**Life-size female android on a wheeled base, for exhibitions**

**Who and why**
- An event company builds it for its own trade-fair stands. It greets visitors, gestures, and stays in one place during a show.
- One attendant looks after it.

**Volume and cost**
- 10 a year.
- Parts under US$25,000 each.

**Size**
- Height 1.45 to 1.75 m; wears an ordinary women's T-shirt and long skirt, size M.
- Base within 500 x 500 mm in the van, where it is lashed down; within 700 x 700 mm while performing.
- No more than 45 kg.
- Short sleeves leave elbows and forearms bare: no more than 90 mm across with the arm hanging, loose cables aside.

**Movement**
- Waist: turns 40° each way and bows 25°.
- Head: turns 45° each way, nods and leans.
- Arms: rise 80° forward and sideways, in 2 s from hanging. Elbows fold 140°.
- Hands open and close, and each carries 1 kg, hooked or enclosed, anywhere in the arm's range.

**Safety**
- While performing, in any posture and with both hands loaded, it stands a 50 N push at shoulder height.
- A stop within reach behind the figure, and a socket for our stop pendants (M12, four poles).
- After a stop or power cut, no limb drops its load.
- An attendant can free a trapped visitor without mains power.

**Supply and surroundings**
- 100 V socket, 350 W.
- Dry halls, 10 to 30 °C, all day.

---

**What a greeting asks of the joints**

The arm is the hard case. A kilogram in the palm lies 237 + 42 + 200 + 110 = 589 mm from the shoulder, which makes 5.8 N m. I estimate the arm at 2.8 kg with its centre at 0.22 m, another 6.0 N m. The shoulder therefore needs about 12 N m and is rated at 15. Bowed 30° with both arms out and loaded, the waist sees almost 40 N m by the same estimate; it is rated at 40.

**A small base that doesn't tip**

Estimated mass is 35 kg. On castors alone, about 0.13 m from the centre of mass, 343 N x 0.13 / 1.266 = 35 N at the shoulder tips the upright figure. Ballast up to 50 N would take 50 kg, over the limit. A fixed frame filling the 500 mm square leaves about 0.10 m in the loaded bow, or 29 N.

So the frame is 280 x 340 mm and carries four steel outriggers that fold under it. Each reaches 214 mm and swings out to a levelling foot; the feet stand 578 x 585 mm apart. In the loaded bow about 0.21 m remains: 363 x 0.21 / 1.266 = 60 N. With the whole 363 N on one foot, the 30 x 10 mm knee sees 363 x 189 / 500 = 137 MPa, against 235 for S235. All four outriggers are one piece, two of them turned over.

A driven base would add cost and mass for a figure that performs on one spot, so four braked castors carry it.

**Slim bare arms: screws along the limb**

A geared motor on the elbow's axis is the obvious choice. But the size 11 strain wave unit in the upper arm is already 56 mm long and is rated at 5 N m; the elbow needs about 12. Laid across the elbow, a larger one would press hard on the 90 mm limit. Instead, bending joints use steppers with ball screws lying along the limb or trunk, and twisting joints keep strain wave gears in line with it.

- **Shoulder pitch.** 0.42 N m on a 2 mm lead gives 2π x 0.9 x 0.42 / 0.002 = 1,190 N. The 34 mm crank swings 55° each side of square, so at both ends its lever is 19.5 mm: 23 N m, against 12.
- **Shoulder roll.** The driver limits the screw to 1,100 N. With the arm level the lever is 22.8 mm: 25 N m.
- **Elbow.** Two pivots 42 mm apart share the fold. The screw turns a middle link through 80°, and crossed bronze links turn the forearm about as far again. Straight and level, the forearm turns on the link 1.57 times as fast as the link turns on the upper arm, so the load asks 9.81 x (0.352 + 1.57 x 0.310) = 8 N m, and the forearm about 4 more. The motor's 1,300 N on a 20 mm lever gives 26.
- **Upper-arm twist.** The brake holds 0.07 x 100 = 7 N m, against 5 rated. With the arm level and the elbow square, the load alone asks 9.81 x 0.34 = 3.3 N m; the forearm, by the estimate used for the elbow, adds about 1.7, which takes up the whole rating.
- **Forearm twist.** 0.03 N m through 100 to 1 gives about 2.1 N m after losses, rated 1.5. At 70% efficiency the gear can be driven backwards, so without a brake a loaded hand could turn it. A brake of 0.02 N m at the motor holds 0.02 x 100 = 2 N m. It makes the forearm 10 mm longer, and the neck too.

**Two screws for every leaning joint**

Waist, neck and wrists each tilt about two axes at one point. Stacked single-axis drives would add length and make one motor carry the other. Here two screws stand side by side on a spine, and their push rods work a bracket across a steel cross: equal strokes tilt one way, opposite strokes the other. Both motors share each load. Each wrist screw gives 2π x 0.9 x 0.02 / 0.0005 = 226 N on an 18 mm lever, while the loaded hand asks about 1.3 N m. The waist pair should peak at 80 N m, still to be tested. The neck is the forearm's module turned upside down, so one set of pieces serves three places.

Waist yaw runs through a belt, 2 to 1, and a hollow 50 to 1 gear rated 16 N m, for 10 asked. The cables climb through its bore.

**Hands**

One screw closes two fingers of three segments; crossed links curl the outer segments, and another link brings in the thumb. More motors would add cost and crowd the palm. A hooked bag bears on the fingers themselves; a fingertip pinch holds less.

**Stopping without dropping**

Every driven joint but waist yaw has a power-off brake. Waist yaw turns about an upright axis, where no weight drives it, and relies on its gear. A latching stop in the small of the back and the pendant socket lie in series, and open a two-channel relay. Three buttons beside the stop release the brakes of the body or one arm from a 24 V battery, with the mains dead.

**Made ten at a time**

The cost target and ten a year rule out moulds and castings.

- Rails and posts: sawn 30 x 60 mm aluminium profile; cross rails and posts are tapped in their cores, side rails drilled across.
- Foot plate, ballast, outriggers: laser-cut S235, painted black.
- Arm and chest plates, the first two segments of each finger, thumbs: laser-cut 6061, with any bearing and pin holes reamed. Flat outlines keep them cheap.
- Tray, rear panel and motor covers: 5052 sheet, the tray and covers folded.
- Spines, brackets, yokes, cradles, sliders, palms, fingertips: milled 6061, with paired seats reamed in line.
- Crosses: milled 303 stainless. Push rods and shoulder shafts: turned from the same steel.
- Pins, axles and ball seats: turned 42CrMo4.
- Elbow cross links: phosphor bronze; finger links: 304 stainless.
- Finger and thumb pads: cut NBR.
- Chest, hip and shoulder shells, and skull: PA12 powder prints with 1.6 to 2.5 mm walls over most of their area. The face is printed resin.
- Mains duct: printed flame-retardant ABS.

Motors with screws, gears, guides, bearings, castors, supply, computer, wig and clothes are bought.

**Cables and heat**

One driver board, 21 x 46 mm, serves every axis and sits near its motor, so only three trunks leave the stand. Service loops cross most joints; at waist yaw and shoulder pitch the cables twist in a bore. A 60 mm fan under the hips blows up through the chest and out at neck and sleeves: 90 W in 8 litres a second warms the air 90 / (1.2 x 1,005 x 0.008) = 9 K.

**Assembly and service**

Posts go on the foot plate first, and the frame closes round them. Then come electrics, the yaw drive, the waist module, the chest plates round shoulders and neck, and the chest shells. Arms are built on the bench and hung on their yokes; hip shells, head and clothes come last. The motor wall of each tilt module is tightened last, so the guides set it in line. Every ball screw ends in a stop collar and every twist in a dowel, which also give the axis its datum. Waist, neck and wrists must be set upright by eye first.

**Check against the brief**

- Height: met, 1.60 m. Clothes are size M.
- Base: met, about 415 mm square over swivelling castors, 603 x 610 mm over spread feet. Eye bolts take the lashings.
- Mass: 35 kg estimated; it may reach 40. To be weighed.
- Bare arms: met, about 70 mm across the forearm with its boards, and 64 mm across the elbow with its motor.
- Movement: met by range. Waist 45° and 30°, head 50°, arms 90°, elbow 160°. The head nods 35° and leans 20°. The hands open and close through 90° at the knuckle.
- Arm in 2 s: 80° at 60°/s takes 1.3 s unloaded; loaded, to be tested.
- 1 kg per hand: met by calculation at the shoulder and wrist. The waist, the elbow with about 12 N m asked and 12 rated, and the upper-arm twist with about 5 asked and 5 rated, have hardly anything in hand against their ratings, so all three are to be worked out again with weighed parts and tested, as are the forearm twist and the grip.
- 50 N push: missed for now. With the outriggers spread it is 60 N calculated, to be tested. But nothing senses whether they are spread; folded, 35 N tips it, so it is wheeled that way only where there are no visitors. Switches on the outriggers, in the stop circuit, must keep the drives dead until all four are spread and bear on the floor. How they feel the load on a foot, and how their leads cross the pivots, has to be worked out. In the halls it is wheeled with the outriggers spread and the feet just clear of the floor, ready to catch it.
- Stop and pendant: met, with the button 0.93 m up at the back and a four-pole M12 socket on the rear panel.
- No dropped load: to be tested, above all on the forearm twists, whose small brakes hold 2 N m against 1.5 rated.
- Freeing a visitor: missed for now. The release buttons work without mains, and the hand force against the screws is to be tested. But with the brakes open, a raised arm or bowed trunk runs its screws back and sinks, so its descent must be slowed, with loaded hands too. What slows it has to be worked out, as any drag for that adds to the hand force.
- 350 W: met. The master board keeps each of the three drive branches under 2.5 A, and the rest is fused at 2 A: 24 x (3 x 2.5 + 2) = 228 W, about 270 W at the socket with an 85% supply.
- All day at 30 °C: to be tested.
- Cost: not costed; the parts have to be priced against the US$25,000 before release. Repeated modules, one driver board, flat plates, the passive base and the absence of tooling serve it.

**Still open: folded outriggers and sinking arms**

The model below doesn't yet have the outrigger switches or anything that slows a sinking arm or trunk. Both hold up its release.

design.py (build123d, millimetres) builds the pieces and their assembly, and ends with product, the parts list, where each made piece names the folder of its shop programs. Part 1 of 5:

FILE: design.py
"""Life-size exhibition android: 22 stepper drives on a castor stand, dressed."""

import math
from collections import defaultdict
from functools import cache, partial
from types import SimpleNamespace as Sizes

from build123d import *


# ---------------------------------------------------------------- skeleton
WAIST_Z = 995  # waist cross
SHOULDER_X, SHOULDER_Z = 153, 1266
NECK_Z = 1402  # neck cross
UPPER_ARM, ELBOW_LINK, FOREARM = 237, 42, 200  # shoulder to first pivot, pivot to pivot, second pivot to wrist

WAIST_YAW, NECK_YAW, NECK_ROLL = -19, -13, 5
LEFT = Sizes(name="left", side=1, pitch=-7, roll=18, twist=7, elbow=9, forearm=12, deviation=-5)
RIGHT = Sizes(name="right", side=-1, pitch=21, roll=4, twist=5, elbow=71, forearm=7, deviation=-9)  # elbow: at each of its two pivots

# ---------------------------------------------------------------- bought drives
# Steppers have NEMA 8, 14 and 17 faces; torque is the holding torque. The tail holds a magnetic encoder, and on the braked ones the brake
NEMA8 = dict(frame=20, bolts=16, m=2, pilot=15, shaft=4)
NEMA14 = dict(frame=35, bolts=26, m=3, pilot=22, shaft=5)
NEMA17 = dict(frame=42, bolts=31, m=3, pilot=22, shaft=5)
# A screw's force goes into a preloaded double-row angular contact bearing in the motor's long pilot: thrust is its bore, outside and width
# closed is the least distance from a swinging drive's cradle to its pin
# Each screw ends in a steel stop collar (diameter, length), just past its joint's range: it keeps the nut on, and is the axis's datum. It passes the thread that takes the nut's nose
BRAKED_NEMA8 = dict(**NEMA8, length=30, tail=16, brake=True, torque=0.02, amps=0.6)
SCREW_4 = dict(d=4, lead=0.5, nut_l=6, nose=8, nose_pitch=0.75, thrust=(3, 8, 6), collar=(6, 2))
SCREW_8 = dict(d=8, nut_d=18, nose=14, nose_pitch=1, nose_l=8, thrust=(6, 17, 9), collar=(10, 3))
TILT_DRIVE = Sizes(name="Tilt", **BRAKED_NEMA8, pilot_h=1.5, **SCREW_4, screw=59, nut_d=14, nose_l=9, grams=(72, 18, 8))
GRIP_DRIVE = Sizes(name="Grip", **BRAKED_NEMA8, pilot_h=3.5, **SCREW_4, screw=47, nut_d=10, nose_l=6, closed=16, grams=(72, 17, 4))
ELBOW_DRIVE = Sizes(name="Elbow", **NEMA14, pilot_h=4, length=36, tail=18, brake=True, d=6, lead=1, screw=50.3, nut_d=12, nut_l=6, nose=10, nose_pitch=1, nose_l=7, thrust=(5, 14, 7), collar=(8, 2.5),
                    closed=12, torque=0.23, amps=1.0, grams=(195, 55, 7))
ROLL_DRIVE = Sizes(name="Roll", **NEMA17, pilot_h=6, length=34, tail=18, brake=True, **SCREW_8, lead=1, screw=63, nut_l=8, closed=16, torque=0.26, amps=1.0, grams=(260, 71, 17))
PITCH_DRIVE = Sizes(name="Pitch", **NEMA17, pilot_h=6, length=40, tail=22, brake=True, **SCREW_8, lead=2, screw=88.5, nut_l=14, closed=22, torque=0.42, amps=1.0, grams=(330, 96, 24))
WAIST_DRIVE = Sizes(name="Waist", **NEMA17, pilot_h=6, length=40, tail=22, brake=True, d=10, lead=2, screw=89, nut_d=20, nut_l=13, nose=16, nose_pitch=1, nose_l=15, thrust=(7, 19, 10), collar=(13, 4),
                    torque=0.42, amps=1.0, grams=(330, 117, 34))
YAW_MOTOR = Sizes(name="Yaw", **NEMA17, pilot_h=2, length=40, tail=8, out=24, flat=2, torque=0.42, amps=1.0)
# Steppers with a strain wave gear, 100 to 1: heights from the output face
SMALL_TWIST = Sizes(name="Small twist", **NEMA8, pilot_h=1.5, length=38, tail=16, brake=True, size=8, output=22, circle=15.5, nose=4, body=30, flange=(4, 7), motor=22, fix=24.7, torque=0.03, amps=0.6, grams=(86, 18, 50, 26))
ARM_TWIST = Sizes(name="Arm twist", **NEMA17, pilot_h=2, length=20, tail=14, brake=True, size=11, output=30, circle=22, nose=3, body=40, flange=(18, 22), motor=22, fix=36, torque=0.14, amps=1.0, grams=(175, 44, 95, 50))
# A twist ends, a little past its range, where a hardened dowel meets a lug: that spares the cables, and is the axis's datum
TWIST_RANGE, NECK_YAW_RANGE, WAIST_YAW_RANGE, OVERRUN = 90, 50, 45, 3
TWIST_STOP = Sizes(d=3, long=12, out=4.5, radius=22.5, lug=(10, 4))  # lug: width and height
YAW_STOP = Sizes(d=5, long=20, out=8.5, radius=37.5, angle=48, thick=8)  # angle: from the back
TWIST_RATIO, OUTLET, OUTLET_D, OUTLET_DEEP = 100, 3, 4, 3  # the outlet of a motor's lead, from its rear end
# Hollow strain wave unit of size 17, and its GT2 belt
HOLLOW = Sizes(flange=84, flange_t=7, circle=74, body=64, depth=28.5, top=20, bore=19, shaft=24, output=54, output_circle=40, input=32, input_circle=25.5, input_z=-35.5, ratio=50)
BELT_PITCH, BELT_W, BELT_T, BIG_TEETH, SMALL_TEETH, BELT_CENTRES, BELT_TRAVEL, BELT_Z = 2, 6, 1.3, 60, 30, 66.3, 1.6, 888.5
# Pivots: a bearing in an ear, and a low-head shoulder screw whose shoulder enters a reamed pilot. The inner ring stands out of the ear by gap inside and by proud outside
BOND = 0.02  # a bearing's seat over its outer ring, filled with retaining compound
PIVOT_4 = Sizes(d=4, outer=9, ear=3, gap=0.5, proud=1.3, flange=10.3, rim=1, race=6, recess=12, pilot=1.2, m=3, thread=4, head=6, head_h=2)  # flanged ball bearing, wide inner ring
PIVOT_6 = Sizes(d=6, outer=14, ear=4, gap=1, proud=1, sphere=10, recess=16, pilot=2, m=4, thread=6, head=8.5, head_h=2.2)  # ISO 12240-1, GE 6 C: 9 kN static
PIVOT_8 = Sizes(d=8, outer=16, ear=5, gap=1.5, proud=1.5, sphere=13, recess=19, pilot=2, m=6, thread=8, head=11, head_h=3)  # ISO 12240-1, GE 8 C: 14 kN static
BUSH_4 = Sizes(d=4, outer=5.5, length=4, flange=9.5, flange_t=0.75, pin=10)
BUSH_6 = Sizes(d=6, outer=8, length=8, flange=12, flange_t=1, pin=14)
TIGHT, BUSH_TIGHT, AXLE_TIGHT, RUNNING = 0.012, 0.04, 0.02, 0.05  # a bought pin, a bush and a turned pin over its size; a running hole over its pin
DOWEL, DOWEL_IN, DOWEL_PRESS, DOWEL_FIT = 3, 4, 0.01, 0.02  # a locating dowel and its pressed length; a dowel's pressed hole is so much under size, its sliding hole so much over
MAGNET_D, MAGNET_H = 6, 3

# ---------------------------------------------------------------- two screws that tilt a cross: wrists and neck, and the waist
# From the middle of the cross: z along the spine to the motors, x to the lever, y through both screws
# A rod leans from its lever to a ball close beside the screw, so that the carriage takes little moment. The stroke covers both ranges at once
# A rod's ball stands on a steel cone, which spreads its screw's preload over the aluminium; seat: small end, base, height and rim. The small balls have a second under the screw's head
# The guides have the sizes of MGN7C (2.8 N m static) and MGN12H (36 N m static)
SMALL_TILT = Sizes(name="Tilt", drive=TILT_DRIVE, pivot=PIVOT_4, lever=(18, 0), ball=11, twin=21, rod=53, wall=(90, 96), spine=12, waist=9, top=17, fix=13.5, fix_m=3,
                   cross=(10, 10, 9), fork=(-7, 12), ear_r=8.5, lever_r=4.5, base=12.5, base_top=-16, base_bottom=-21,
                   rail=Sizes(size=7, high=4.8, z=(20.5, 89.5), holes=range(25, 86, 15), m=2, sink=(4.2, 2.3), screw="M2x6", top=8, under=1.5, wide=17, long=22.5, bolts=(12, 8), tapped=2.5, grams=(15, 10)),
                   carriage=0, slider=(10.5, -9, 6.5, 15.5), lip=1.5, boss=7, slider_screw="M2x4", slider_sink=2, motor_screw="M2x8", fix_screw="M3x12", boards=50, clock=0, stroke=(32.5, 72.2),
                   eye=Sizes(m=3, ball=7, wide=6, neck=4.2, seat=(4.4, 6.5, 1, 0.3), seats=2, ring=5.2, thick=3, shank=5.5, reach=15, thread=6, rod=4, screw="M3x12", grams=(2.5, 1)))
WAIST_TILT = Sizes(name="Waist", drive=WAIST_DRIVE, pivot=PIVOT_8, lever=(49, 9), ball=18, twin=42, rod=79, wall=(135, 145), spine=24, waist=23.5, top=23.5, fix=13, fix_m=6,
                   cross=(17, 18.5, 16), fork=(-13, 17), ear_r=15, lever_r=8, base=30, base_top=-31, base_bottom=-41,
                   rail=Sizes(size=12, high=8, z=(21, 124), holes=range(35, 111, 25), m=3, sink=(6, 4.5), screw="M3x10", top=13, under=3, wide=27, long=45.4, bolts=(20, 20), tapped=3.5, grams=(65, 54)),
                   carriage=-3, slider=(16.5, -19, 10.5, 26.5), lip=2, boss=12, slider_screw="M3x8", slider_sink=4, motor_screw="M3x14", fix_screw="M6x20", boards=75, clock=-90, stroke=(48.5, 98.7),
                   eye=Sizes(m=6, ball=13, wide=10, neck=8.8, seat=(9, 14, 4, 1), seats=1, ring=9.5, thick=6.5, shank=10, reach=26, thread=11, rod=8, screw="M6x25", grams=(16, 7)))
LEVER_HOLLOW, LEVER_RELIEF = (12, 9, -6), (8, 13, 6.5)  # the small bracket's room for rod and spine at the corners of both ranges: a disc; from x, to y, radius
BUS_HOLE_D, BUS_HOLE_Z = 6.5, 17  # the bus crosses inside the small spine, out of the levers' reach; its plug's housing goes on after
RAIL_GROOVE, GUIDE_FIT = 1, 0.15  # a rail lies in a groove of the spine, and a carriage between the lips of its slider; each is pushed against the wall on the lever's side and screwed down
FLANGE_SQUARE, FLANGE_PILOT = 17, 12  # hand flange: four M3 on a circle of 24
RING_D, RING_FLAT, RING_Z = 50, 20, (153, 168)
TWIST_FACE = 175  # the small twist gear's output, from the cross
COVER_T, COVER_R, COVER_Y, COVER_LEG, COVER_Z, COVER_SLOT = 2, 2, 32, 6.5, (90, 159), (5, 17)
COVER_SCREW_Y, COVER_SCREW_Z, COVER_BOARD = 11, (93, 156), (19.5, 129.5)

# ---------------------------------------------------------------- a screw that swings in a cradle and pushes a lever
SHOULDER_SWING = Sizes(name="Shoulder", drive=ROLL_DRIVE, cradle=(42, 49, 10), pivot=PIVOT_6, carrier=(20, 31.8, 12), bush=BUSH_6, pin=6, socket=6.2, screw="M3x10", sink=3.2)
ELBOW_SWING = Sizes(name="Elbow", drive=ELBOW_DRIVE, cradle=(35, 39, 8), pivot=PIVOT_6, carrier=(15, 22.8, 10), bush=BUSH_4, pin=4, socket=4.4, screw="M3x8", sink=3.5)
GRIP_SWING = Sizes(name="Grip", drive=GRIP_DRIVE, cradle=(22, 35.2, 6), pivot=None, carrier=(12, 23.6, 7), bush=None, pin=3, socket=4.8, screw="M2x6", sink=2.2)

# ---------------------------------------------------------------- stand
PROFILE, SLOT, SLOT_LIP, SLOT_W, SLOT_DEEP, CORE = (30, 60), 8.2, 2, 16.5, 9, 6.8  # slot 8 series
FRAME_X, FRAME_Y, FRAME_Z = 140, (-220, 120), 85  # outside of the rails, and their underside
RAIL_LENGTH, SPAN = FRAME_Y[1] - FRAME_Y[0], 2 * (FRAME_X - PROFILE[0])
CORE_Z = [FRAME_Z + PROFILE[1] / 4, FRAME_Z + 3 * PROFILE[1] / 4]
CROSS_RAIL_Y = [FRAME_Y[0] + PROFILE[0] / 2, FRAME_Y[1] - PROFILE[0] / 2]
FOOT_W, FOOT_T, FOOT_BOLT, BALLAST_Y = 84, 25, 27, -147
POST_X, POST_Z = 78, (FRAME_Z + FOOT_T, 898)
CLEAT_T, CLEAT_BOLT, CORNER, CORNER_T = 8, 11, 60, 3
CLEAT_X, TRAY_X = (SPAN / 2 + POST_X + PROFILE[0] / 2) / 2, POST_X + PROFILE[0] / 2
CORNER_BOLTS = [(PROFILE[0] / 2, CORNER - PROFILE[0] / 2), (CORNER - PROFILE[0] / 2, PROFILE[0] / 2)]
WIDE_WASHER = (8.4, 24, 2)  # ISO 7093: it bridges the slot, so that a bolt doesn't bear on the lips
CASTOR = Sizes(wheel=50, wide=48, tyre=16.5, high=61, trail=19, stem=15, pedal=(13, 24, 3.5), pedal_at=(19.5, 0, 21))
CASTOR_BLOCK, CASTOR_BLOCK_TOP, EYE_BOLT_Z = 22, 142, 115
TOE = Sizes(long=29, thick=15, root=1.5, pivot=15)  # of a castor block: it reaches under the side rail and carries an outrigger
# Four outriggers keep a visitor's push from tipping the robot. For the van they fold in pairs under the cross rails; in the halls it is wheeled with them spread and their feet just clear of the floor
# knee: along, across and radius. heel: from the middle of the block's face, and radius. throat: past the block's corner, and radius. Angles: from the cross rail, outward
OUTRIGGER = Sizes(reach=214, thick=10, root=14, tip=10, hole=8.4, knee=(24, -19, 14), heel=(9, 4), throat=(2, 10), inner=-12, outer=0, spread=140, bolt=25)
LEVELLER = Sizes(base=25, rim=4, high=12, flats=13, stud=60, lift=10)  # an outrigger's foot; lift: above the floor when it is screwed up
M8_FLATS, M8_HEAD, M8_NUT = 13, 5.3, 6.8  # ISO 4017 and ISO 4032
TRAY_T, TRAY_Z, TRAY_LIP, TRAY_BOLT_Z, TRAY_HOLE = 4, (212, 800), 22, (250, 780), (0, 615, 30)
EARTH_AT, PANEL_EARTH_AT, LUG_REACH, LUG_T, LOW_HOLE = (45, 275), (45, 320), 8, 0.5, (-22, 268)
TRUNK_D, CLIP = 4, Sizes(wide=8, wall=0.8, high=3, reach=8, tab=1.6)  # the three branches, and their P-clips
BODY_CLIP, ARM_CLIP = (0, -27, 785), (20, -27, 785)  # the middle of a clip's loop on the tray
SUPPLY, SUPPLY_Z, SUPPLY_BOLTS, SUPPLY_STEP, SUPPLY_PITCH = (124, 41, 225), 460, (50, 150), (18, 17), 9.5
COMPUTER, COMPUTER_Z, COMPUTER_BOLTS = (115, 36, 110), 710, (75, 75)  # VESA 75
RELAY, RELAY_Z, RELAY_BOLTS = (90, 38, 60), 330, 78
BATTERY, BATTERY_AT, BATTERY_BOLTS = (42, 45, 100), (-69, 585), 88  # it opens the brakes when the mains have failed
PANEL_T, PANEL_Z, PANEL_BOLT_Z, INLET_AT, RESET_AT, REMOTE_AT = 4, (165, 400), (185, 380), (30, 215), (-30, 222), (-30, 184)
INLET_PINS, INLET_BODY, INLET_DEEP, RECEPTACLE = [(-7, -16), (0, -12), (7, -16)], 24, 32, (5, 7, 14)  # IEC C14
DUCT = Sizes(x=(13.2, 59.6), z=(185, 370), wall=2, front_top=258, bolts=[(23, 232), (50, 232)], gap=0.3)  # closes in the mains wires
STOP_DEEP, STOP_STROKE, BUTTON_HOLE = 47, 4, 22.3  # IEC 60947-5-1, size 22
STOP_AT, STOP_POD = (0, 132, 930), 52  # in the small of the back, through the skirt
RELEASES, RELEASE_POD = {"Body release": 38, "Left release": 64, "Right release": 116}, (38, 6)  # buttons beside it: angles round the hips; their pods' diameter and height
REMOTE = Sizes(hole=16.2, flange=20, flange_t=4, tail=16, tail_l=15, nut=19, nut_t=3, thread=12, deep=9)  # IEC 61076-2-101, M12
MASTER, MASTER_Z, MASTER_BOLTS, STANDOFF = (120, 100, 1.6), 465, (112, 92), 5
DRIVER, DRIVER_BOLTS, DRIVER_PAD = (21, 46, 1), 40.6, 0.5  # one beside each motor
MOTOR_PLUG, BUS_PLUGS = (0, 14.4, 7.5), [(-2.7, -4, 9), (-2.7, -13.3, 9)]  # JST GH; Molex CLIK-Mate 1.5, 3 A, in and out: x, y and the cable's height
BRANCH_PLUGS, FAN_PLUG, COMPUTER_PLUG = [(-22, 43), (0, 43), (22, 43)], (-42, 43), (42, 43)  # JST XH, 3 A
BATTERY_PLUG, RELEASE_PLUG = (-47, 30), (-47, 20)  # JST XH
CELL_HOLDER = Sizes(at=(-50, -30), holes=[(2.75, 6), (49.25, -6)], hole=2.65)  # Keystone 2460, for an AA cell
MASTER_IN, MASTER_USB, MASTER_PLUG_H = (22, -43), (-46, 0), 11  # screw terminal, USB B
TOP_T, TOP_Y, TOP_HOLE, YAW_DRIVER_AT, HIP_BOLTS = 8, (-92, 45), 46, (48, -52), 30
TOP_Z = POST_Z[1] + TOP_T
YAW_Z = WAIST_Z + WAIST_TILT.base_bottom + 1 - HOLLOW.top  # the gear's seat; its output lies 1 deep in the bracket
CABLE_TUBE = Sizes(outer=17, bore=14, head=7, long=88, rim=28, rim_t=1, mouth=0.7)  # lines the spinning bore to 8 below the pulley's screws, and hangs by its rim
YAW_SCREWS, OUTPUT_SCREWS, INPUT_SCREWS = range(0, 360, 60), (0, 30, 150, 180, 210, 330), (0, 120, 240)

# ---------------------------------------------------------------- chest and shoulders
CHEST_Y, CHEST_T, FLOOR_X, FLOOR_BOLTS = (-48, 32), 3, 64, (-54, 54)
FLOOR_Z, FLOOR_HOLE = WAIST_Z + sum(WAIST_TILT.wall) / 2, (-34, 18)
CLIP_BOLTS = (-12, 12)  # two more screws into the floor carry the clips of the arms' trunks
CHEST_CLIP = (CLIP_BOLTS[1] + CLIP.reach, CHEST_Y[1] + CHEST_T + CLIP.high, FLOOR_Z)
RIB_T, RIB_LOW, RIB_TOP, RIB_R, RIB_BOLT_Z = 8, 1203, (1238, 1280), 22, ((1210, 1231), (1210, 1272))  # pairs: front, back
RIB_DOWEL_Z = (1220, 1262)  # into the back plate
CRANK_X, RIB_GAP = 89, 51
RIB_X = [CRANK_X + s * (RIB_GAP + RIB_T) / 2 for s in (-1, 1)]
DECK_X, DECK_T, DECK_BOLT, NECK_NOTCH = 20, 8, 15, (33, 1236)
DECK_Z = NECK_Z - TWIST_FACE + 1 - DECK_T
SHELL_POSTS, PITCH_DRIVER_AT = [(s * 34, z) for s in (1, -1) for z in (1150, 1212)], (72, 1181)
PITCH_RANGE, CRANK, CRANK_HUB, CRANK_W, CHEEK_GAP, KEY_ANGLE = (-20, 90), 34, 16, 50, 34, 45
BEARING_6804, KEY, CIRCLIP = (20, 32, 7), Sizes(w=6, long=40, shaft=3.5, hub=2.8), Sizes(groove=19, t=1.2, wide=1.3)  # DIN 6885 and DIN 471
SHAFT = Sizes(flange=34, flange_t=4.5, collar=22.5, spigot=14, bore=10.5, bolts=19.1, dowels=13, end=3)  # the bore passes a bus cable with its contacts; the plug's housing goes on after
ROLL_RANGE, ROLL_LEVER, ROLL_SQUARE, YOKE_BASE, YOKE_W, YOKE_H = (0, 90), 26, 55, (-25, -17), 48, 16  # the lever stands square at this roll, where the arm is heavy
YOKE_GAP, YOKE_STEP, YOKE_STEP_R = 27, 8.5, 8.5  # below this height the cheeks are thicker, for the pivots
ROLL_CRADLE_X, ARM_CABLE_HOLE = 19.5, (-8, -42, 14)
# The hood is a ball's shell about the shoulder's middle, over the whole path of the roll screw's end; its tongue goes on over rib and back plate to the chest shell
HOOD = Sizes(radius=46.6, wall=1.6, side=2, bolts=[(-21, 11), (-4, 19)], tongue=(-39.5, 13, 39),  # tongue: to x, half width, underside
             outline=[(-27.5, 7, 2), (-17, 7, 2), (-2.5, 15.5), (22, 31), (22, 50), (-27.5, 50)])
CAP_POSTS = [(-7, -20), (11, -20)]
UPPER_W, UPPER_BOLT, UPPER_DOWEL, UPPER_BOARD_Z, TWIST_BLOCK_Z, ARM_TWIST_Z = 22, 9, 16, -88, (-141, -129), -147
UPPER_RELIEF = (9, 7)  # across and up: the shoulder plates' lower corners are cut off, so the motor cover of the folded forearm passes at any twist

# ---------------------------------------------------------------- elbow, from its first pivot
ELBOW_RANGE, CROSS_CRANK = (0, 80), 13
ELBOW_LEVER, ELBOW_SQUARE, ELBOW_CRADLE_Y = 23, 24, 22  # the lever stands square at this bend, so that the straight arm has its full torque
ELBOW_X, ELBOW_R, ELBOW_Y = 20.5, 20, (-20, 32)  # inside of the black plates, their ends, front and back
WEB_Y, WEB_Z, WEB_BOLT = (-5.5, 0.5), (34, 82), 15  # ties the upper plates together
WEB_CHANNEL, WEB_FLOOR = 22, -2.5  # the driver lies in it, so far back that the folded forearm clears its plugs
LINK_END = -50  # from here on the link is closed between its cheeks
END_T, END_BOLT, END_DOWEL, FOREARM_R = 8, 13, 7.5, 17
LINK_X, LINK_R, LINK_BOSS, WINDOW_R, LINK_WEB = (12.25, 16.25), 15, 9, 6, (15, 19, -27, -47)  # web: front, back, top and bottom
CROSS_LINK_T, CROSS_LINK_W, CROSS_LINK_EYE, CROSS_PIN = 3, 5, 4.5, Sizes(head=7, head_h=0.8, journal=5, shank=4)

# ---------------------------------------------------------------- hand, from the wrist cross: x to its back, z toward the elbow
PALM = [(-14, -15, 2), (-39, -62, 6), (-19, -75, 12), (-4, -96, 5), (18, -93, 4), (18, -15, 2)]
PALM_Y, PALM_T, PALM_RIM, PALM_GAP, PALM_EDGE = 26, 3, 2, 6, 1.2
PALM_BLOCK_X, PALM_BLOCK_T, PALM_BOLT_X, PALM_POST = (-13, 13), 6, (-7, 9), (-12, -43)
KNUCKLE, SEGMENTS, CURL, GRIP_TRAVEL = (5, -88), (38, 24, 22), (25, 50, 80), 45  # curl: each segment's angle, half closed
GRIP_LEVER, GRIP_LEAN, GRIP_CRADLE_AT, THUMB_LEVER, FINGER_CRANKS = 16, -20, (17.5, 23), 9, ((5.5, 8), (4.8, 5.5))
FINGER_Y, FINGER_T, MIDDLE_T, TIP_W, STRIP_T, PLAY = 15, 6, 3, 12, 1.5, 0.1
THUMB_AT, THUMB, THUMB_TAIL, THUMB_W, THUMB_T = (-29, -61), [(-34, -3), (-66, -27)], 15, 10, 5.5
FINGER_PIN, LONG_PIN, SHORT_PIN, STUB_PIN, THUMB_DOWEL = Sizes(head=3.8, head_h=0.8, journal=2.5, shank=2), 8, 5, 4, 40
HANGER_T, HANGER_R, HANGER_BOLTS = 5, 4, [(12, -46), (12, -68)]  # carries the grip's cradle behind the palm
AXLE = Sizes(collar=5, seat=4, relief=3.8, journal=3)
TIP_DISCS, PAD_T, TIP_PAD, THUMB_PAD = ((8.6, 4), (20, 2.2)), 1, (10, 11), (26, 9)  # discs: along the fingertip

# ---------------------------------------------------------------- body and dress
# Rows of a smooth form: z, x from, x to, y from, y to
SHELL_WALL, CLOTH, SEAM = 2.5, 1.5, 0.3
DOUBLED, HEM = 2.5, 20  # thickness of hems, waistband and placket; width of a hem
YOKE_ROWS = [(1307, -135, 135, -55, 53, 2.8), (1317, -98, 98, -48, 48, 2.4), (1326, -60, 60, -43, 44, 2.1)]  # the shirt hangs on these
TORSO = [(1055, -100, 100, -78, 78, 2.6), (1095, -110, 110, -84, 80, 2.8), (1140, -119, 119, -90, 80, 3), (1190, -124, 124, -93, 79, 3),
         (1230, -127, 127, -88, 76, 3), (1266, -133, 133, -74, 69, 3), (1290, -138, 138, -64, 61, 2.9), *YOKE_ROWS,
         (1340, -44, 44, -41, 41, 2), (1362, -40, 40, -40, 40, 2), (1408, -40, 40, -40, 40, 2)]
RIM_Z, RIM_SLANT = 1072, 10  # the chest's lower rim rises to the front, and stays 29 from the hips' in every pose: ISO 13854 asks 25
# The fan hangs under a floor that closes the hips round the top plate. It draws from the open skirt, and its air leaves the chest by neck and sleeves: no cloth lies in its way
FAN = Sizes(side=60, thick=25, bolts=50, hole=4.3, bore=57, hub=32, strut=2.5, blades=7, screw=(3.5, 35), at=(0, 79, 887), wire=1.6, rings=(10, 16, 22, 28))
FLOOR_GAP, STOP_NOTCH, RELEASE_NOTCH, YAW_NOTCH = 0.5, (-48, 49, 9), (48, 49, 9), (60, -79, 12)  # round the top plate; for cables: x, y and diameter
BUST_X, BUST_Z, BUST = 52, 1188, 22
SHIRT_ARMHOLE, SHIRT_ARMHOLE_Z = (84, 84, 22), (-110, 30)  # under the sleeve
ARMHOLE_X, ARMHOLE_Z, POST_D, POST_FOOT = 112, 1186, 11, 4
SHIRT = [(1002, -108, 108, -86, 88, 2.3), (1022, -119, 119, -97, 89, 2.5), (1060, -125, 125, -103, 88, 2.7), (1120, -129, 129, -106, 87, 3),
         (1185, -133, 133, -103, 85, 3.2), (1230, -135, 135, -95, 81, 3.2), (1266, -140, 140, -79, 73, 3.2), (1290, -143, 143, -67, 64, 3), *YOKE_ROWS]
SLEEVE = [(-156, -38, 70, -53, 53, 2.4), (-80, -42, 60, -52, 52, 2.5), (-30, -46, 54, -51, 51, 2.7), (8, -48, 49, -48, 48, 2.7),
          (26, -48, 42, -42, 42, 2.6), (38, -42, 29, -31, 31, 2.4), (44, -30, 17.5, -19, 19, 2.2), (47.2, -12, 6, -8, 8, 2)]
SLEEVE_HEM, SLEEVE_SLANT, SLEEVE_SET = 143, 13, 19  # length on the arm's axis, slope of the hem, angle at which it is sewn in
CAP = [(-16, -28, 3), (70, -28), (70, 19), (-6, 19, 3)]  # the guard that carries a sleeve, seen from the front: as the arm lifts it slides over the hood
SCARF = [(1270, -48, -8, -101, -74, 2), (1279, -70, 14, -106, -56, 2.3), (1298, -80, 36, -101, -10, 2.5), (1320, -82, 52, -88, 52, 2.5),
         (1333, -76, 55, -74, 57, 2.4), (1343, -52, 48, -54, 49, 2.1)]
WAISTBAND = [(968, -114, 116, -92, 96, 2.3), (1002, -110, 110, -88, 90, 2.3)]
HIP_Z = 886  # lower edge of the former
SKIRT = [(270, -245, 245, -118, 160, 2.5), (430, -221, 226, -121, 156, 2.5), (600, -194, 204, -123, 150, 2.5), (720, -171, 183, -123, 146, 2.5),
         (800, -155, 168, -121, 141, 2.5), (880, -139, 151, -114, 132, 2.6), (930, -125, 135, -103, 116, 2.6), *WAISTBAND]
PLEAT, SKIRT_TURN = 4, -17  # the hem hangs askew of the stand
FOLDS = [(-166, 12, 9), (-146, 10, 7), (-131, -5, 5), (-119, 6, 5), (-100, -10, 7), (-88, -20, 4), (-76, 24, 6), (-62, -26, 5), (-50, -12, 5), (-36, 14, 7),
         (-20, -6, 6), (15, -14, 7), (40, 14, 8), (62, -16, 7), (84, 14, 8), (108, -16, 7), (132, 14, 8), (158, -12, 7)]  # angle, depth at the hem, width
PLACKET_X, PLACKET_W, BUTTON_D, BUTTON_TOP, BUTTON_PITCH, BUTTONS = 10, 32, 17, 984, 72, 8
BADGE, BADGE_AT, BADGE_EYE = (80, 2, 100), (-14, -133, 1140), 6
POUCH, POUCH_AT, POUCH_LEAN = (70, 16, 160), (-82, -128, 1012), -6
# Cords: diameter, height at the nape, and their runs down the chest on the left and on the right
LANYARD = (2, 1332, [(33, -76, 1290), (26, -108, 1235)], [(-50, -74, 1290), (-48, -110, 1235)])
POUCH_CORD = (3, 1338, [(19, -86, 1284), (-6, -116, 1218), (-25, -127, 1178), (-38, -122, 1140)], [(-22, -72, 1303), (4, -94, 1268), (-12, -119, 1212), (-29, -128, 1178), (-43, -126, 1140)])

# The head, from the neck cross
HEAD = [(-11, -6, 6, -78, -68, 2), (-7, -17, 17, -84, -56, 2), (2, -30, 30, -85, -36, 2), (20, -48, 48, -86, 14, 2.1), (42, -59, 59, -86, 56, 2.2),
        (70, -63, 63, -85, 72, 2.4), (100, -66, 66, -88, 78, 2.4), (135, -64, 64, -83, 76, 2.3), (162, -53, 53, -67, 63, 2.1), (180, -34, 34, -44, 42, 2), (188, -10, 10, -15, 13, 2)]
THROAT = [(0, -20), (66, -20), (46, 15), (42, 38), (0, 38)]  # radius and height
COLUMN, COLUMN_R = 28, 8  # the skull stands on it, and its round corners clear the chest's collar when the head nods and leans at once
EYE_X, EYE_Y, EYE_Z, EYE_R, LID, IRIS_D = 33, -61, 75, 16, 1.5, 16
EYE_W, EYE_UP, EYE_DOWN = 29, 7.5, 6.5  # the opening between the lids
FEATURES = [(0, 42, 11, 6.5, 6.5), (0, 53, 3, 6, 10), (7, 39, 2.5, 4.5, 4), (0, 26, 4.5, 10, 3.4), (0, 18, 5.5, 9, 3.8), (0, 23, -3, 12, 1.6), (0, 9, -2.5, 12, 5),
            (EYE_X, EYE_Z + 2, -3, 17, 9), (35, 50, 5, 19, 17), (31, 95, 1, 18, 5)]  # nose, bridge, nostril, lips, mouth, chin, socket, cheek, brow: x, z, height, half width, half height
FACE_Y, MAGNET_AT = -24, [(-56, 80), (56, 80), (0, 178)]  # where the face parts from the skull
WIG = [(-46, -72, 81, -66, 71, 2.3), (-32, -87, 95, -79, 79, 2.3), (0, -98, 100, -90, 86, 2.2), (40, -101, 99, -96, 89, 2.2), (92, -96, 95, -103, 91, 2.2),
       (135, -84, 84, -97, 87, 2.2), (168, -66, 66, -78, 75, 2.1), (190, -42, 42, -52, 50, 2), (201, -11, 11, -14, 14, 2)]
WIG_INSIDE = [(-48, -64, 71, -59, 65, 2.3), (0, -68, 70, -76, 78, 2.3), (50, -68, 68, -86, 80, 2.3), (100, -68, 68, -91, 80, 2.4), (135, -65, 65, -85, 77, 2.3), *HEAD[-3:]]
FRINGE_Z, STRANDS = 93, 30

# ---------------------------------------------------------------- harness
# Diameter, then a list of points for each link that the cable is tied to. Between two lists stands a service loop, which hangs free
# Free length of a loop, and what its joint's range asks: waist 112 and 106, neck yaw 88 and 78, shoulder roll 87 and 79, arm twist 76 and 69,
# elbow 106 and 92 (left) or 123 and 95 (right), forearm twist 96 and 69 or 83 and 66, wrist 76 and 71. Waist yaw and shoulder pitch twist their cables in their bores
# The shoulder's pitch and roll motors swing in their cradles, so their leads hang free from plug to plug, each in a slack bow
# The trunks sit in P-clips. On the arms and the neck each leg is laced to its link with cable ties, which are left out
class Loop(list):
    """The points of a service loop, seen from the link before it."""


ROUTES = {
    "live": (2.5, [(41, -20, 216), (55, -20, 284), (43, -10, 342)]),
    "neutral": (2.5, [(21, -13, 208), (18, -13, 262), (24, -10, 339)]),
    "earth": (2.5, [(33, -18, 217), (44, -26, 258)]),
    "supply earth": (2.5, [(44, -28, 288), (19, -12, 338)]),
    "panel earth": (2.5, [(51, -17, 297), (53, 13, 297)]),
    "supply to relay": (7.5, [(-38, -7, 330), (-40, -10, 282), (-27, -25, 267), (-9, -42, 273)]),
    "battery": (4, [(-69, -68, 528), (-60, -72, 506)]),
    "release": (4, [(-42, -72, 493), (-27, -70, 540), (-8, -52, 597), (-6, -27, 619), (-2, -19, 650), (21, -1, 741), (44, 44, 850), (51, 50, 886), (44, 48, 908), (44, 54, 923)]),
    "body release": (3, [(52, 48, 915), (65, 42, 914)]),
    "right release": (3, [(24, 52, 940), (0, 52, 946), (-24, 52, 940)]),
    "stop circuit": (4, [(-6, 70, 928), (-30, 58, 922), (-48, 48, 908), (-48, 48, 885), (-50, 32, 828), (-56, 15, 574), (-41, 14, 366), (-25, -4, 283), (-19, -36, 277)]),
    "remote stop": (4, [(-34, 0, 196), (-44, -12, 227), (-32, -26, 263), (-27, -41, 281)]),
    "reset": (3, [(-27, -27, 233), (-22, -19, 261), (-23, -22, 269), (-25, -45, 281)]),
    "relay to master": (8, [(22, -42, 390)]),
    "computer supply": (4, [(40, -69, 522), (34, -38, 581)]),
    "USB": (3.5, [(-39, -37, 596), (-50, -48, 510), (-47, -68, 479)]),
    "fan lead": (3, [(-38, -66, 519), (-7, -54, 591), (-2, -26, 615), (-7, -25, 673), (-8, -20, 786), (-6, 22, 850), (0, 36, 878)]),
    "yaw feed": (TRUNK_D, [(0, -68, 520), (0, -46, 591), (0, -27, 623), (0, -27, 663), BODY_CLIP, (3, -28, 825), (21, -35, 868), (29, -40, 878)]),
    "yaw lead": (3, [(33, -71, 945), (58, -83, 906), (58, -76, 893)]),
    "waist feed": (3.5, [(44, -20, 879), (36, -14, 858), (15, -8, 847), (1, -4, 860), (0, -4, 882), (0, -4, 940)], [(0, -4, 958)], Loop([(-9, 1, 973), (-17, 41, 988)]), [(-2, 27, 1030)]),
    "over the floor": (3.5, [(3, 32, 1092), (9, 41, 1137), (15, 33, 1163), (13, -11, 1153), (-2, -30, 1134), (-3, -31, 1090)]),
    "back waist lead": (3.5, [(-3, 29, 1170), (-2, 36, 1161), (-2, 39, 1150), (-6, 35, 1115)]),
    "front waist lead": (3.5, [(13, -3, 1194), (9, -21, 1161), (3, -30, 1134)]),
    "neck feed": (3.5, [(5, -34, 1078), (4, -36, 1130), (13, -46, 1170), (21, -45, 1200)], Loop([(47, -42, 1228)]), [(-32, 22, 141)]),
    "arm trunk": (TRUNK_D, [(20, -68, 519), (10, -51, 588), (5, -27, 623), (16, -27, 679), ARM_CLIP, (12, -14, 830), (4, 0, 856), (4, 0, 876)], [(4, 0, 958)], Loop([(5, 5, 970), (15, 49, 994)]),
                  [(16, 24, 1038), (12, 38, 1101), CHEST_CLIP, (24, 39, 1162), (53, 48, 1167)]),
    "pitch lead": (3.5, [(97, 39, 1161), (102, 48, 1171), (102, 48, 1188), (91, 45, 1197)]),
    "shoulder feed": (3.5, [(60, 45, 1184), (42, 30, 1201), (39, 24, 1226), (46, 3, 1259)], [(-94, -1, -1), (-27, 1, -1)], Loop([(-6, -8, -10), (-2, 3, -37)]), [(-4, 33, -43), (6, 41, -73)]),
    "round the arm": (3.5, [(19, 39, -103), (35, 17, -99), (32, -26, -94), (22, -37, -92)]),
    "roll lead": (3.5, [(-20, 4, -74), (-28, 14, -69), (-26, 31, -66), (-12, 40, -68)]),
    "arm twist lead": (3, [(28, -5, -94), (30, -21, -92), (26, -36, -83)]),
    "elbow feed": (3.5, [(13, -36, -124)], Loop([(30, -45, -147), (25, -37, -163)]), [(11, -16, 75)]),
    "elbow lead": (3.5, [(9, 58, 62), (25, 42, 48), (33, 23, 51), (38, -15, 56), (24, -23, 54), (6, -13, 47)]),
    "left forearm feed": (3.5, [(-12, -12, 53), (-15, -11, 41), (-11, -10, 29)], Loop([(-9, -1, 11)]), [(-8, -6, -15)], Loop([(7, -11, -41)]),
                          [(-6, -28, -17), (-24, -22, -18), (-28, -2, -18)], Loop([(-32, 24, -19), (-47, 27, -31), (-49, 2, -45)]), [(-37, 7, 142)]),
    "right forearm feed": (3.5, [(11, -13, 53), (14, -11, 41), (12, -8, 30)], Loop([(7, 3, 2)]), [(7, 16, -17)], Loop([(-9, -2, -34)]), [(4, -28, -18), (24, -22, -19), (28, -2, -18)],
                           Loop([(29, 21, -22), (41, 25, -38), (43, 10, -50)]), [(-33, 7, 142)]),
    "tilt lead": (3, [(16, 18, 135), (18, 3, 115), (23, 1, 105), (25, 2, 86)]),
    "small twist lead": (3, [(-21, 3, 108), (-27, 8, 127)]),
    "cover to spine": (3.5, [(-28, 16, 88), (-20, 8, 65)]),
    "through the spine": (3.5, [(-19, 1, 25), (-13, 0, BUS_HOLE_Z + 1), (0, 0, BUS_HOLE_Z - 1), (13, 0, BUS_HOLE_Z + 1), (19, -1, 25)]),
    "grip lead": (3.5, [(30, -14, 117), (28, -9, 100), (20, 2, 55), (24, 0, 33)], Loop([(22, -30, 16), (22, -33, 0)]), [(26, -13, -18)]),
}


# ================================================================ modelling helpers
X, Y, Z = Vector(1, 0, 0), Vector(0, 1, 0), Vector(0, 0, 1)
LOW, HIGH = (Align.CENTER, Align.CENTER, Align.MIN), (Align.CENTER, Align.CENTER, Align.MAX)
BOTH = (1, -1)
PITCH = {2: 0.4, 2.5: 0.45, 3: 0.5, 4: 0.7, 5: 0.8, 6: 1, 8: 1.25}
CLEAR = {2: 2.4, 2.5: 2.9, 3: 3.4, 4: 4.5, 5: 5.5, 6: 6.6, 8: 9}
CAP_HEAD = {2: 3.8, 2.5: 4.5, 3: 5.5, 4: 7, 5: 8.5, 6: 10, 8: 13}
COUNTERBORE = {2: 4.2, 2.5: 5.2, 3: 6.2, 4: 7.6, 6: 11, 8: 14}
RELIEF = 2.5  # pitches, where a turned thread runs out
DRILL_POINT = 0.3  # height of a 118 degree point for each millimetre of diameter


def sin(degrees):
    return math.sin(math.radians(degrees))


def cos(degrees):
    return math.cos(math.radians(degrees))


def polar(radius, degrees):
    return radius * cos(degrees), radius * sin(degrees)


def square(pitch, other=None):
    """The four corners of a bolt pattern."""
    return [(i * pitch / 2, j * (other or pitch) / 2) for i in BOTH for j in BOTH]


def facing(at, z, x=None):
    """The place at a point whose z looks that way."""
    return Location(Plane(Vector(at), x_dir=x, z_dir=Vector(z)))


def block(x0, x1, y0, y1, z0, z1, mode=Mode.ADD):
    with Locations(((x0 + x1) / 2, (y0 + y1) / 2, (z0 + z1) / 2)):
        Box(abs(x1 - x0), abs(y1 - y0), abs(z1 - z0), mode=mode)


def boss(at, along, d, length, mode=Mode.ADD):
    with Locations(facing(at, along)):
        Cylinder(d / 2, length, align=LOW, mode=mode)


def turned(profile, at=(0, 0, 0), along=Z, mode=Mode.ADD):
    """Revolves a closed profile of (radius, height) about an axis."""
    place = facing(at, along)
    half = Face(Wire.make_polygon([(r, 0, h) for r, h in profile]))
    add(Solid.revolve(half, 360, Axis.Z).moved(place), mode=mode)


def bore(at, into, d, depth, lead=0, point=False):
    """A plain hole, with a lead-in chamfer or a drill's point if asked for."""
    mouth = [(d / 2 + lead, 0), (d / 2, lead)] if lead else [(d / 2, 0)]
    turned([(0, 0), *mouth, (d / 2, depth), (0, depth + point * DRILL_POINT * d)], at, into, Mode.SUBTRACT)


def tap(at, into, m, depth):
    """A blind tapped hole: the thread, two pitches of tap drill, and the drill's point."""
    core, bottom = m - PITCH[m], depth + 2 * PITCH[m]
    turned([(0, 0), (m / 2, 0), (m / 2, depth), (core / 2, depth), (core / 2, bottom), (0, bottom + DRILL_POINT * core)], at, into, Mode.SUBTRACT)

def sunk(at, into, m, head, depth):
    """A clearance hole with a counterbore for a cap screw."""
    bore(at, into, COUNTERBORE[m], head)
    bore(at, into, CLEAR[m], depth)


def pivot_seat(at, into, p, through=0):
    """A reamed pilot for a pivot screw's shoulder, and its thread below: blind, or through that thickness."""
    bore(at, into, p.d, p.pilot + 0.5, lead=0.3, point=True)
    if through:
        bore(at, into, p.m, through)
    else:
        tap(at, into, p.m, p.pilot + p.thread + 2 * PITCH[p.m])


def dowel_seat(at, into):
    bore(at, into, DOWEL - DOWEL_PRESS, DOWEL_IN + 0.5, lead=0.3, point=True)


def stop_seat(at, into, stop):
    bore(at, into, stop.d - DOWEL_PRESS, stop.long - stop.out + 0.5, point=True)


def outline(corners):
    """A face from corners (x, y) or (x, y, radius of the fillet there)."""
    face = Face(Wire.make_polygon([(*c[:2], 0) for c in corners]))
    for x, y, radius in (c for c in corners if len(c) > 2 and c[2]):
        face = face.fillet_2d(radius, [min(face.vertices(), key=lambda v: math.hypot(v.X - x, v.Y - y))])
    return face


def rectangle(width, height, radius=0):
    return outline([(i * width / 2, j * height / 2, radius) for i, j in ((-1, -1), (1, -1), (1, 1), (-1, 1))])


def taut(first, second):
    """Both ends of the straight that runs anticlockwise from one disc (x, y, radius) to the next."""
    (x0, y0, r0), (x1, y1, r1) = first, second
    out = math.atan2(y1 - y0, x1 - x0) - math.acos((r0 - r1) / math.hypot(x1 - x0, y1 - y0))
    normal = Vector(math.cos(out), math.sin(out))
    return Vector(x0, y0) + normal * r0, Vector(x1, y1) + normal * r1


def wrapped(discs):
    """The face inside a taut band round discs (x, y, radius), taken anticlockwise; a negative radius makes a hollow."""
    runs = [taut(*pair) for pair in zip(discs, [*discs[1:], discs[0]])]
    edges = []
    for (start, end), (onward, _) in zip(runs, [*runs[1:], runs[0]]):
        edges.append(Edge.make_line(start, end))
        if (onward - end).length > 1e-6:
            edges.append(Edge.make_tangent_arc(end, end - start, onward))
    return Face(Wire(edges))


def slab(face, plane, start, end, mode=Mode.ADD):
    """Extrudes a flat face between two heights. On "xz" the heights are y, on "yz" they are x."""
    base, way = {"xy": (Plane.XY, Z), "xz": (Plane.XZ, Y), "yz": (Plane.YZ, X)}[plane]
    extrude(Pos(way * start) * (base * face), amount=end - start, dir=way, mode=mode)


def between(rows, z):
    """The row at any height, on curves through the given rows that never overshoot them."""
    k = min(max(sum(row[0] <= z for row in rows) - 1, 0), len(rows) - 2)

    def rate(i):
        i = min(max(i, 0), len(rows) - 2)
        return [(b - a) / (rows[i + 1][0] - rows[i][0]) for a, b in zip(rows[i], rows[i + 1])]

    def slope(i):
        return [2 * p * q / (p + q) if p * q > 0 else 0 for p, q in zip(rate(i - 1), rate(i))]

    h = rows[k + 1][0] - rows[k][0]
    t = (z - rows[k][0]) / h
    if not 0 <= t <= 1:
        return [a + t * h * p for a, p in zip(rows[k], rate(k))]
    return [(1 + 2 * t) * (1 - t) ** 2 * a + t * (1 - t) ** 2 * h * p + t * t * (3 - 2 * t) * b + t * t * (t - 1) * h * q
            for a, b, p, q in zip(rows[k], rows[k + 1], slope(k), slope(k + 1))]


def on_form(rows, z, angle, grow=0):
    """A point on a form, or a wall's thickness outside it."""
    _, *sides, full = between(rows, z)
    steep = [math.hypot(1, b - a) for a, b in zip(between(rows, z - 0.5)[1:5], between(rows, z + 0.5)[1:5])]
    x0, x1, y0, y1 = [s + way * grow * min(k, 4) for s, k, way in zip(sides, steep, (-1, 1, -1, 1))]
    reach = (abs(cos(angle)) ** full + abs(sin(angle)) ** full) ** (-1 / full)
    return Vector((x0 + x1 + (x1 - x0) * reach * cos(angle)) / 2, (y0 + y1 + (y1 - y0) * reach * sin(angle)) / 2, z)


def heights(rows, count, low=None, high=None):
    """Heights at even steps along a form's outline."""
    low, high = rows[0][0] if low is None else low, rows[-1][0] if high is None else high
    fine = [between(rows, low + (high - low) * k / 600) for k in range(601)]
    run = [0]
    for a, b in zip(fine, fine[1:]):
        run.append(run[-1] + math.hypot(b[0] - a[0], max(abs(v - u) for u, v in zip(a[1:5], b[1:5]))))
    return [min(zip(run, fine), key=lambda pair: abs(pair[0] - run[-1] * k / (count - 1)))[1][0] for k in range(count)]


def round_about(count):
    """Even angles, beginning at the back."""
    return [97 + 360 * k / count for k in range(count)]


def lofted(point, levels, angles):
    """A smooth solid through the closed curves that point(z, angle) draws."""
    steps = [*angles, angles[0] + 360]
    return Solid.make_loft([Wire([Edge.make_spline([point(z, a) for a in angles], periodic=True, parameters=steps)]) for z in levels])


def hump(offset, width):
    return math.exp(-(offset / width) ** 2)


def pushed(point, amount):
    """The point moved away from the upright axis."""
    return point + Vector(point.X, point.Y).normalized() * amount


# ================================================================ bought parts
def hexagon(across):
    return outline([polar(across / 2 / cos(30), 60 * k) for k in range(6)])


def shank(m, top, length):
    """A screw's profile from under its head to its chamfered tip."""
    return [(m / 2, top), (m / 2, top - length + 0.1 * m), (0.4 * m, top - length), (0, top - length)]


def cap_screw(m, length):
    """ISO 4762"""
    r = CAP_HEAD[m] / 2
    with BuildPart() as screw:
        turned([(0, m), (0.92 * r, m), (r, 0.9 * m), (r, 0), *shank(m, 0, length)])
        slab(hexagon(0.8 * m), "xy", 0.45 * m, m, Mode.SUBTRACT)
    return screw.part


def button_screw(m, length):
    """ISO 7380"""
    d, high = {2.5: (4.7, 1.4), 3: (5.7, 1.65), 4: (7.6, 2.2), 6: (10.5, 3.3), 8: (14, 4.4)}[m]
    with BuildPart() as screw:
        turned([(0, high), (0.22 * d, high), (0.45 * d, 0.42 * high), (d / 2, 0.15 * high), (d / 2, 0), *shank(m, 0, length)])
        slab(hexagon(0.6 * m), "xy", 0.35 * high, high, Mode.SUBTRACT)
    return screw.part


def dowel(d, length):
    r = (d + TIGHT) / 2
    with BuildPart() as pin:
        turned([(0, 0), (0.8 * r, 0), (r, 0.1 * d), (r, length - 0.1 * d), (0.8 * r, length), (0, length)])
    return pin.part


def pull_dowel(d, length):
    """The thread in its outer end draws it out."""
    with BuildPart() as pin:
        add(dowel(d, length))
        bore((0, 0, length), -Z, {4: 2.5, 6: 4}[d], d, point=True)
    return pin.part


def make_set_screw():
    with BuildPart() as screw:
        turned([(0, 0), *shank(3, 0, 4)])
        slab(hexagon(1.5), "xy", -1.5, 0, Mode.SUBTRACT)
    return screw.part


def flanged_outer(p):
    r, mid = p.race / 2 + 0.05, (p.rim - p.ear) / 2
    with BuildPart() as ring:
        turned([(r, -p.ear), (p.outer / 2 - 0.2, -p.ear), (p.outer / 2, 0.2 - p.ear), (p.outer / 2, 0), (p.flange / 2, 0), (p.flange / 2, p.rim), (r, p.rim), (r, mid + 0.9), (r + 0.7, mid), (r, mid - 0.9)])
    return ring.part


def flanged_inner(p):
    r, mid = p.race / 2, (p.rim - p.ear) / 2
    with BuildPart() as ring:
        turned([(p.d / 2, -p.ear - p.gap), (r, -p.ear - p.gap), (r, mid - 0.85), (r + 0.68, mid), (r, mid + 0.85), (r, p.proud), (p.d / 2, p.proud)])
    return ring.part


def spherical_outer(p):
    r, big = p.d / 2, p.outer / 2
    with BuildPart() as ring:
        turned([(r, -p.ear), (big - 0.3, -p.ear), (big, 0.3 - p.ear), (big, -0.3), (big - 0.3, 0), (r, 0)])
        with Locations((0, 0, -p.ear / 2)):
            Sphere(p.sphere / 2 + 0.02, mode=Mode.SUBTRACT)
    return ring.part


def spherical_inner(p):
    wide = p.gap + p.ear + p.proud
    with BuildPart() as ring:
        with Locations((0, 0, -p.ear / 2)):
            Sphere(p.sphere / 2)
        boss((0, 0, p.proud), -Z, p.outer, wide, Mode.INTERSECT)
        bore((0, 0, p.proud), -Z, p.d, wide)
    return ring.part


def shoulder_length(p):
    return p.proud + p.ear + p.gap + p.pilot


def pivot_screw(p):
    r, shoulder = p.d / 2 - 0.01, shoulder_length(p)
    with BuildPart() as screw:
        turned([(0, p.head_h), (p.head / 2 - 0.3, p.head_h), (p.head / 2, p.head_h - 0.3), (p.head / 2, 0), (r, 0), (r, -shoulder), *shank(p.m, -shoulder, p.thread)])
        slab(hexagon(0.5 * p.d), "xy", 0, p.head_h, Mode.SUBTRACT)
    return screw.part


def bush(b):
    r, big = (b.d + RUNNING) / 2, (b.outer + BUSH_TIGHT) / 2
    with BuildPart() as sleeve:
        turned([(r, b.flange_t), (b.flange / 2, b.flange_t), (b.flange / 2, 0), (big, 0), (big, b.flange_t - b.length + 0.4), (big - 0.25, b.flange_t - b.length), (r, b.flange_t - b.length)])
    return sleeve.part


def ring_6804(outer):
    bore_d, outside, wide = BEARING_6804
    with BuildPart() as ring:
        if outer:
            turned([(12, 0), (outside / 2, 0), (outside / 2, wide), (12, wide)])
        else:
            turned([(bore_d / 2, 0), (11.9, 0), (11.9, wide), (bore_d / 2, wide)])
    return ring.part


def make_key():
    with BuildPart() as key:
        slab(wrapped([(s * (KEY.long - KEY.w) / 2, 0, KEY.w / 2) for s in BOTH]), "xy", 0, KEY.w)
    return key.part


def make_circlip():
    with BuildPart() as clip:
        boss((0, 0.5, 0), Z, 23.2, CIRCLIP.t)
        block(-5, 5, -14, -9, 0, CIRCLIP.t)
        bore((0, 0, 0), Z, CIRCLIP.groove, CIRCLIP.t)
        block(-0.8, 0.8, -15, 0, 0, CIRCLIP.t, Mode.SUBTRACT)
        for s in BOTH:
            bore((s * 2.9, -11.7, 0), Z, 2, CIRCLIP.t)
    return clip.part


def thrust_z(m):
    """Both ends of a screw's thrust bearing, behind a lip at the tip of the pilot."""
    return 1 - m.pilot_h, 1 - m.pilot_h + m.thrust[2]


def stator(m, z=0):
    """A stepper's case from its face at z, with the outlet of its lead in the tail."""
    h, c, end = m.frame / 2, m.frame / 10, z + m.length + m.tail

    def octagon(cut):
        return outline([(h, cut - h), (h, h - cut), (h - cut, h), (cut - h, h), (-h, h - cut), (-h, cut - h), (cut - h, -h), (h - cut, -h)])

    with BuildPart() as case:
        slab(octagon(1.6 * c), "xy", z, end)
        for low, high in ((z, z + 0.2 * m.length), (z + 0.8 * m.length, z + m.length)):  # end bells
            slab(octagon(0.7 * c), "xy", low, high)
        if not z:
            boss((0, 0, 0), -Z, m.pilot - 0.03, m.pilot_h)
            for x, y in square(m.bolts):
                bore((x, y, 0), Z, m.m, 1.5 * m.m + 0.5)
        bore((0, 0, z + 0.2 * m.length), Z, 0.56 * m.frame, 0.6 * m.length)
        bore((0, 0, z - m.pilot_h), Z, getattr(m, "d", m.shaft) + 0.1, m.pilot_h + m.length + m.tail - 2)
        bore((h, 0, end - OUTLET), -X, OUTLET_D, OUTLET_DEEP)
        if hasattr(m, "thrust"):
            bore((0, 0, thrust_z(m)[0]), Z, *m.thrust[1:])
    return case.part


def drum(m, z=0):
    """A rotor's profile from its rear end to the motor's face."""
    r, big = getattr(m, "d", m.shaft) / 2, 0.28 * m.frame - 0.15
    return [(0, z + m.length + m.tail - 2.2), (r, z + m.length + m.tail - 2.2), (r, z + 0.8 * m.length - 0.1), (big, z + 0.8 * m.length - 0.1), (big, z + 0.2 * m.length + 0.1), (r, z + 0.2 * m.length + 0.1)]


def ball_screw(m):
    """The thrust bearing is clamped between the screw's shoulder and the rotor. The stop collar is screwed on and pinned, and drawn as one with it"""
    (front, back), r, journal, stop = thrust_z(m), m.d / 2, m.thrust[0] / 2 - 0.02, m.collar[1] - m.screw
    with BuildPart() as rotor:
        turned([*drum(m), (r, back + 0.02), (journal, back + 0.02), (journal, front - 0.02), (r, front - 0.02), (r, stop), *shank(m.collar[0], stop, m.collar[1])])
    return rotor.part


def thrust_bearing(m):
    """Its rings and balls are drawn as one"""
    (front, back), r, big = thrust_z(m), m.thrust[0] / 2, m.thrust[1] / 2
    with BuildPart() as bearing:
        turned([(r, front), (big, front), (big, back), (r, back)])
    return bearing.part


def ball_nut(m):
    """Its threaded nose points to -z from the shoulder."""
    r = m.d / 2 + 0.03
    with BuildPart() as nut:
        turned([(r, m.nut_l), (m.nut_d / 2 - 0.4, m.nut_l), (m.nut_d / 2, m.nut_l - 0.4), (m.nut_d / 2, 0), (m.nose / 2, 0), (m.nose / 2, 0.5 - m.nose_l), (m.nose / 2 - 0.5, -m.nose_l), (r, -m.nose_l)])
    return nut.part


def make_yaw_rotor():
    m = YAW_MOTOR
    with BuildPart() as rotor:
        turned([*drum(m), *shank(m.shaft, 0, m.out)])
        block(m.flat, m.shaft, -m.shaft, m.shaft, -m.out, -m.out / 3, Mode.SUBTRACT)
    return rotor.part


def cup_radius(g):
    return g.size * 1.27


def output_square(g):
    return square(g.circle * math.sqrt(0.5))


def twist_housing(g):
    r, cup = g.output / 2 + 0.05, cup_radius(g) + 0.1
    with BuildPart() as housing:
        boss((0, 0, g.nose), Z, g.body - 0.03, g.motor - g.nose)
        if g is ARM_TWIST:
            slab(rectangle(2 * UPPER_W, 2 * UPPER_W, 4), "xy", *g.flange)
        else:
            boss((0, 0, g.flange[0]), Z, 2 * RING_FLAT, g.flange[1] - g.flange[0])
        for x, y in square(g.fix):
            bore((x, y, g.flange[0]), Z, 3 if g is ARM_TWIST else CLEAR[2], g.flange[1] - g.flange[0])
        turned([(0, 0), (r, 0), (r, 5.4), (r + 1.6, 7), (r, 8.6), (r, 9.2), (cup, 9.2), (cup, g.motor - 2), (g.shaft / 2 + 0.2, g.motor - 2), (g.shaft / 2 + 0.2, g.motor), (0, g.motor)], mode=Mode.SUBTRACT)
    return housing.part


def twist_output(g):
    """Output flange, inner race of the crossed rollers, and flexspline."""
    r, cup = g.output / 2 - 0.015, cup_radius(g)
    with BuildPart() as output:
        turned([(0, 0), (r - 0.3, 0), (r, 0.3), (r, 5.45), (r + 1.55, 7), (r, 8.55), (r, 9), (cup, 9), (cup, g.motor - 2.3), (cup - 0.5, g.motor - 2.3), (cup - 0.5, 9), (0, 9)])
        for x, y in output_square(g):
            bore((x, y, 0), Z, 3, 5.5)
    return output.part


def twist_rotor(g):
    """Rotor and wave generator."""
    wave = cup_radius(g) - 0.6
    with BuildPart() as rotor:
        turned([*drum(g, g.motor), (g.shaft / 2, g.motor - 2.5), (wave, g.motor - 2.5), (wave, g.motor - 6.5), (0, g.motor - 6.5)])
    return rotor.part


def make_hollow_housing():
    h = HOLLOW
    with BuildPart() as case:
        boss((0, 0, -h.depth), Z, h.body - 0.03, h.depth + h.top - 1.5)
        boss((0, 0, 0), Z, h.flange, h.flange_t)
        for angle in range(0, 360, 30):
            bore((*polar(h.circle / 2, angle), 0), Z, 3.5, h.flange_t)
        bore((0, 0, 2), Z, h.output + 0.9, h.top)
        bore((0, 0, -h.depth), Z, h.shaft + 0.9, h.depth + h.top)
    return case.part


def make_hollow_output():
    h = HOLLOW
    with BuildPart() as disc:
        boss((0, 0, 2.3), Z, h.output - 0.03, h.top - 2.3)
        bore((0, 0, 0), Z, h.shaft + 0.9, h.top)
        for angle in range(0, 360, 30):
            bore((*polar(h.output_circle / 2, angle), h.top), -Z, 3, 5.5)
    return disc.part


def make_hollow_input():
    h = HOLLOW
    with BuildPart() as shaft:
        boss((0, 0, h.input_z), Z, h.shaft, h.top + 1 - h.input_z)
        boss((0, 0, h.input_z), Z, h.input, -h.depth - 0.4 - h.input_z)
        bore((0, 0, h.input_z), Z, h.bore, 60)
        for angle in range(0, 360, 60):
            bore((*polar(h.input_circle / 2, angle), h.input_z), Z, 3, 5)
    return shaft.part


def pulley_radius(teeth):
    return teeth * BELT_PITCH / math.tau - 0.25


def pulley_rim(teeth):
    """Flanges and toothed band, from the belt's lower edge."""
    r = pulley_radius(teeth)
    return [(r + 2, -1.5), (r + 2, -0.5), (r, -0.5), (r, BELT_W + 0.5), (r + 2, BELT_W + 0.5), (r + 2, BELT_W + 1.5)]


def make_gear_pulley():
    h, seat = HOLLOW, YAW_Z + HOLLOW.input_z - BELT_Z
    with BuildPart() as pulley:
        turned([(h.bore / 2, -1.5), *pulley_rim(BIG_TEETH), (h.input / 2 + 2, BELT_W + 1.5), (h.input / 2 + 2, seat + 2), (h.input / 2 + 0.02, seat + 2), (h.input / 2 + 0.02, seat), (h.bore / 2, seat)])
        for angle in INPUT_SCREWS:
            bore((*polar(h.input_circle / 2, angle), -1.5), Z, CLEAR[3], seat + 1.5)
    return pulley.part


def make_motor_pulley():
    r = YAW_MOTOR.shaft / 2 + 0.01
    with BuildPart() as pulley:
        turned([(r, -7.5), (7, -7.5), (7, -1.5), *pulley_rim(SMALL_TEETH), (r, BELT_W + 1.5)])
        bore((0, 0, -4.5), X, 3, 8)
    return pulley.part


def make_belt():
    with BuildPart() as belt:
        for more, mode in ((BELT_T, Mode.ADD), (0, Mode.SUBTRACT)):
            slab(wrapped([(0, 0, pulley_radius(BIG_TEETH) + more), (0, -BELT_CENTRES, pulley_radius(SMALL_TEETH) + more)]), "xy", 0, BELT_W, mode)
    return belt.part


def rail(t):
    """A miniature guide's rail on the floor of its groove, y = 0."""
    r = t.rail
    with BuildPart() as bar:
        block(-r.size / 2, r.size / 2, 0, r.high, *r.z)
        for s in BOTH:  # raceways
            block(s * (r.size / 2 - 0.3), s * r.size, 0.6 * r.high, 0.8 * r.high, *r.z, Mode.SUBTRACT)
        for z in r.holes:
            bore((0, r.high, z), -Y, *r.sink)
            bore((0, r.high, z), -Y, CLEAR[r.m], r.high)
    return bar.part


def carriage(t):
    r = t.rail
    with BuildPart() as car:
        block(-r.wide / 2, r.wide / 2, r.under, r.top, -r.long / 2, r.long / 2)
        block(-r.size / 2 - 0.05, r.size / 2 + 0.05, 0, r.high + 0.05, -r.long, r.long, Mode.SUBTRACT)
        for s in BOTH:  # rows of balls
            block(s * (r.size / 2 - 0.25), s * (r.size / 2 + 0.1), 0.6 * r.high + 0.05, 0.8 * r.high - 0.05, -r.long / 2, r.long / 2)
        for x, z in square(*t.rail.bolts):
            bore((x, r.top, z), -Y, r.m, r.tapped)
    return car.part


def link_eye(t):
    """A ball link's eye, with its tapped shank toward -z."""
    e = t.eye
    with BuildPart() as eye:
        boss((0, -e.thick / 2, 0), Y, 2 * e.ring, e.thick)
        turned([(0, -e.ball / 2), (e.thick / 2 - 0.1, -e.ball / 2), (e.thick / 2 - 0.1, -e.ring), (e.shank / 2, -e.ring - 2), (e.shank / 2, -e.reach), (0, -e.reach)])
        Sphere(e.ball / 2 + 0.03, mode=Mode.SUBTRACT)
        bore((0, 0, -e.reach), Z, e.m, e.thread + 1)
    return eye.part
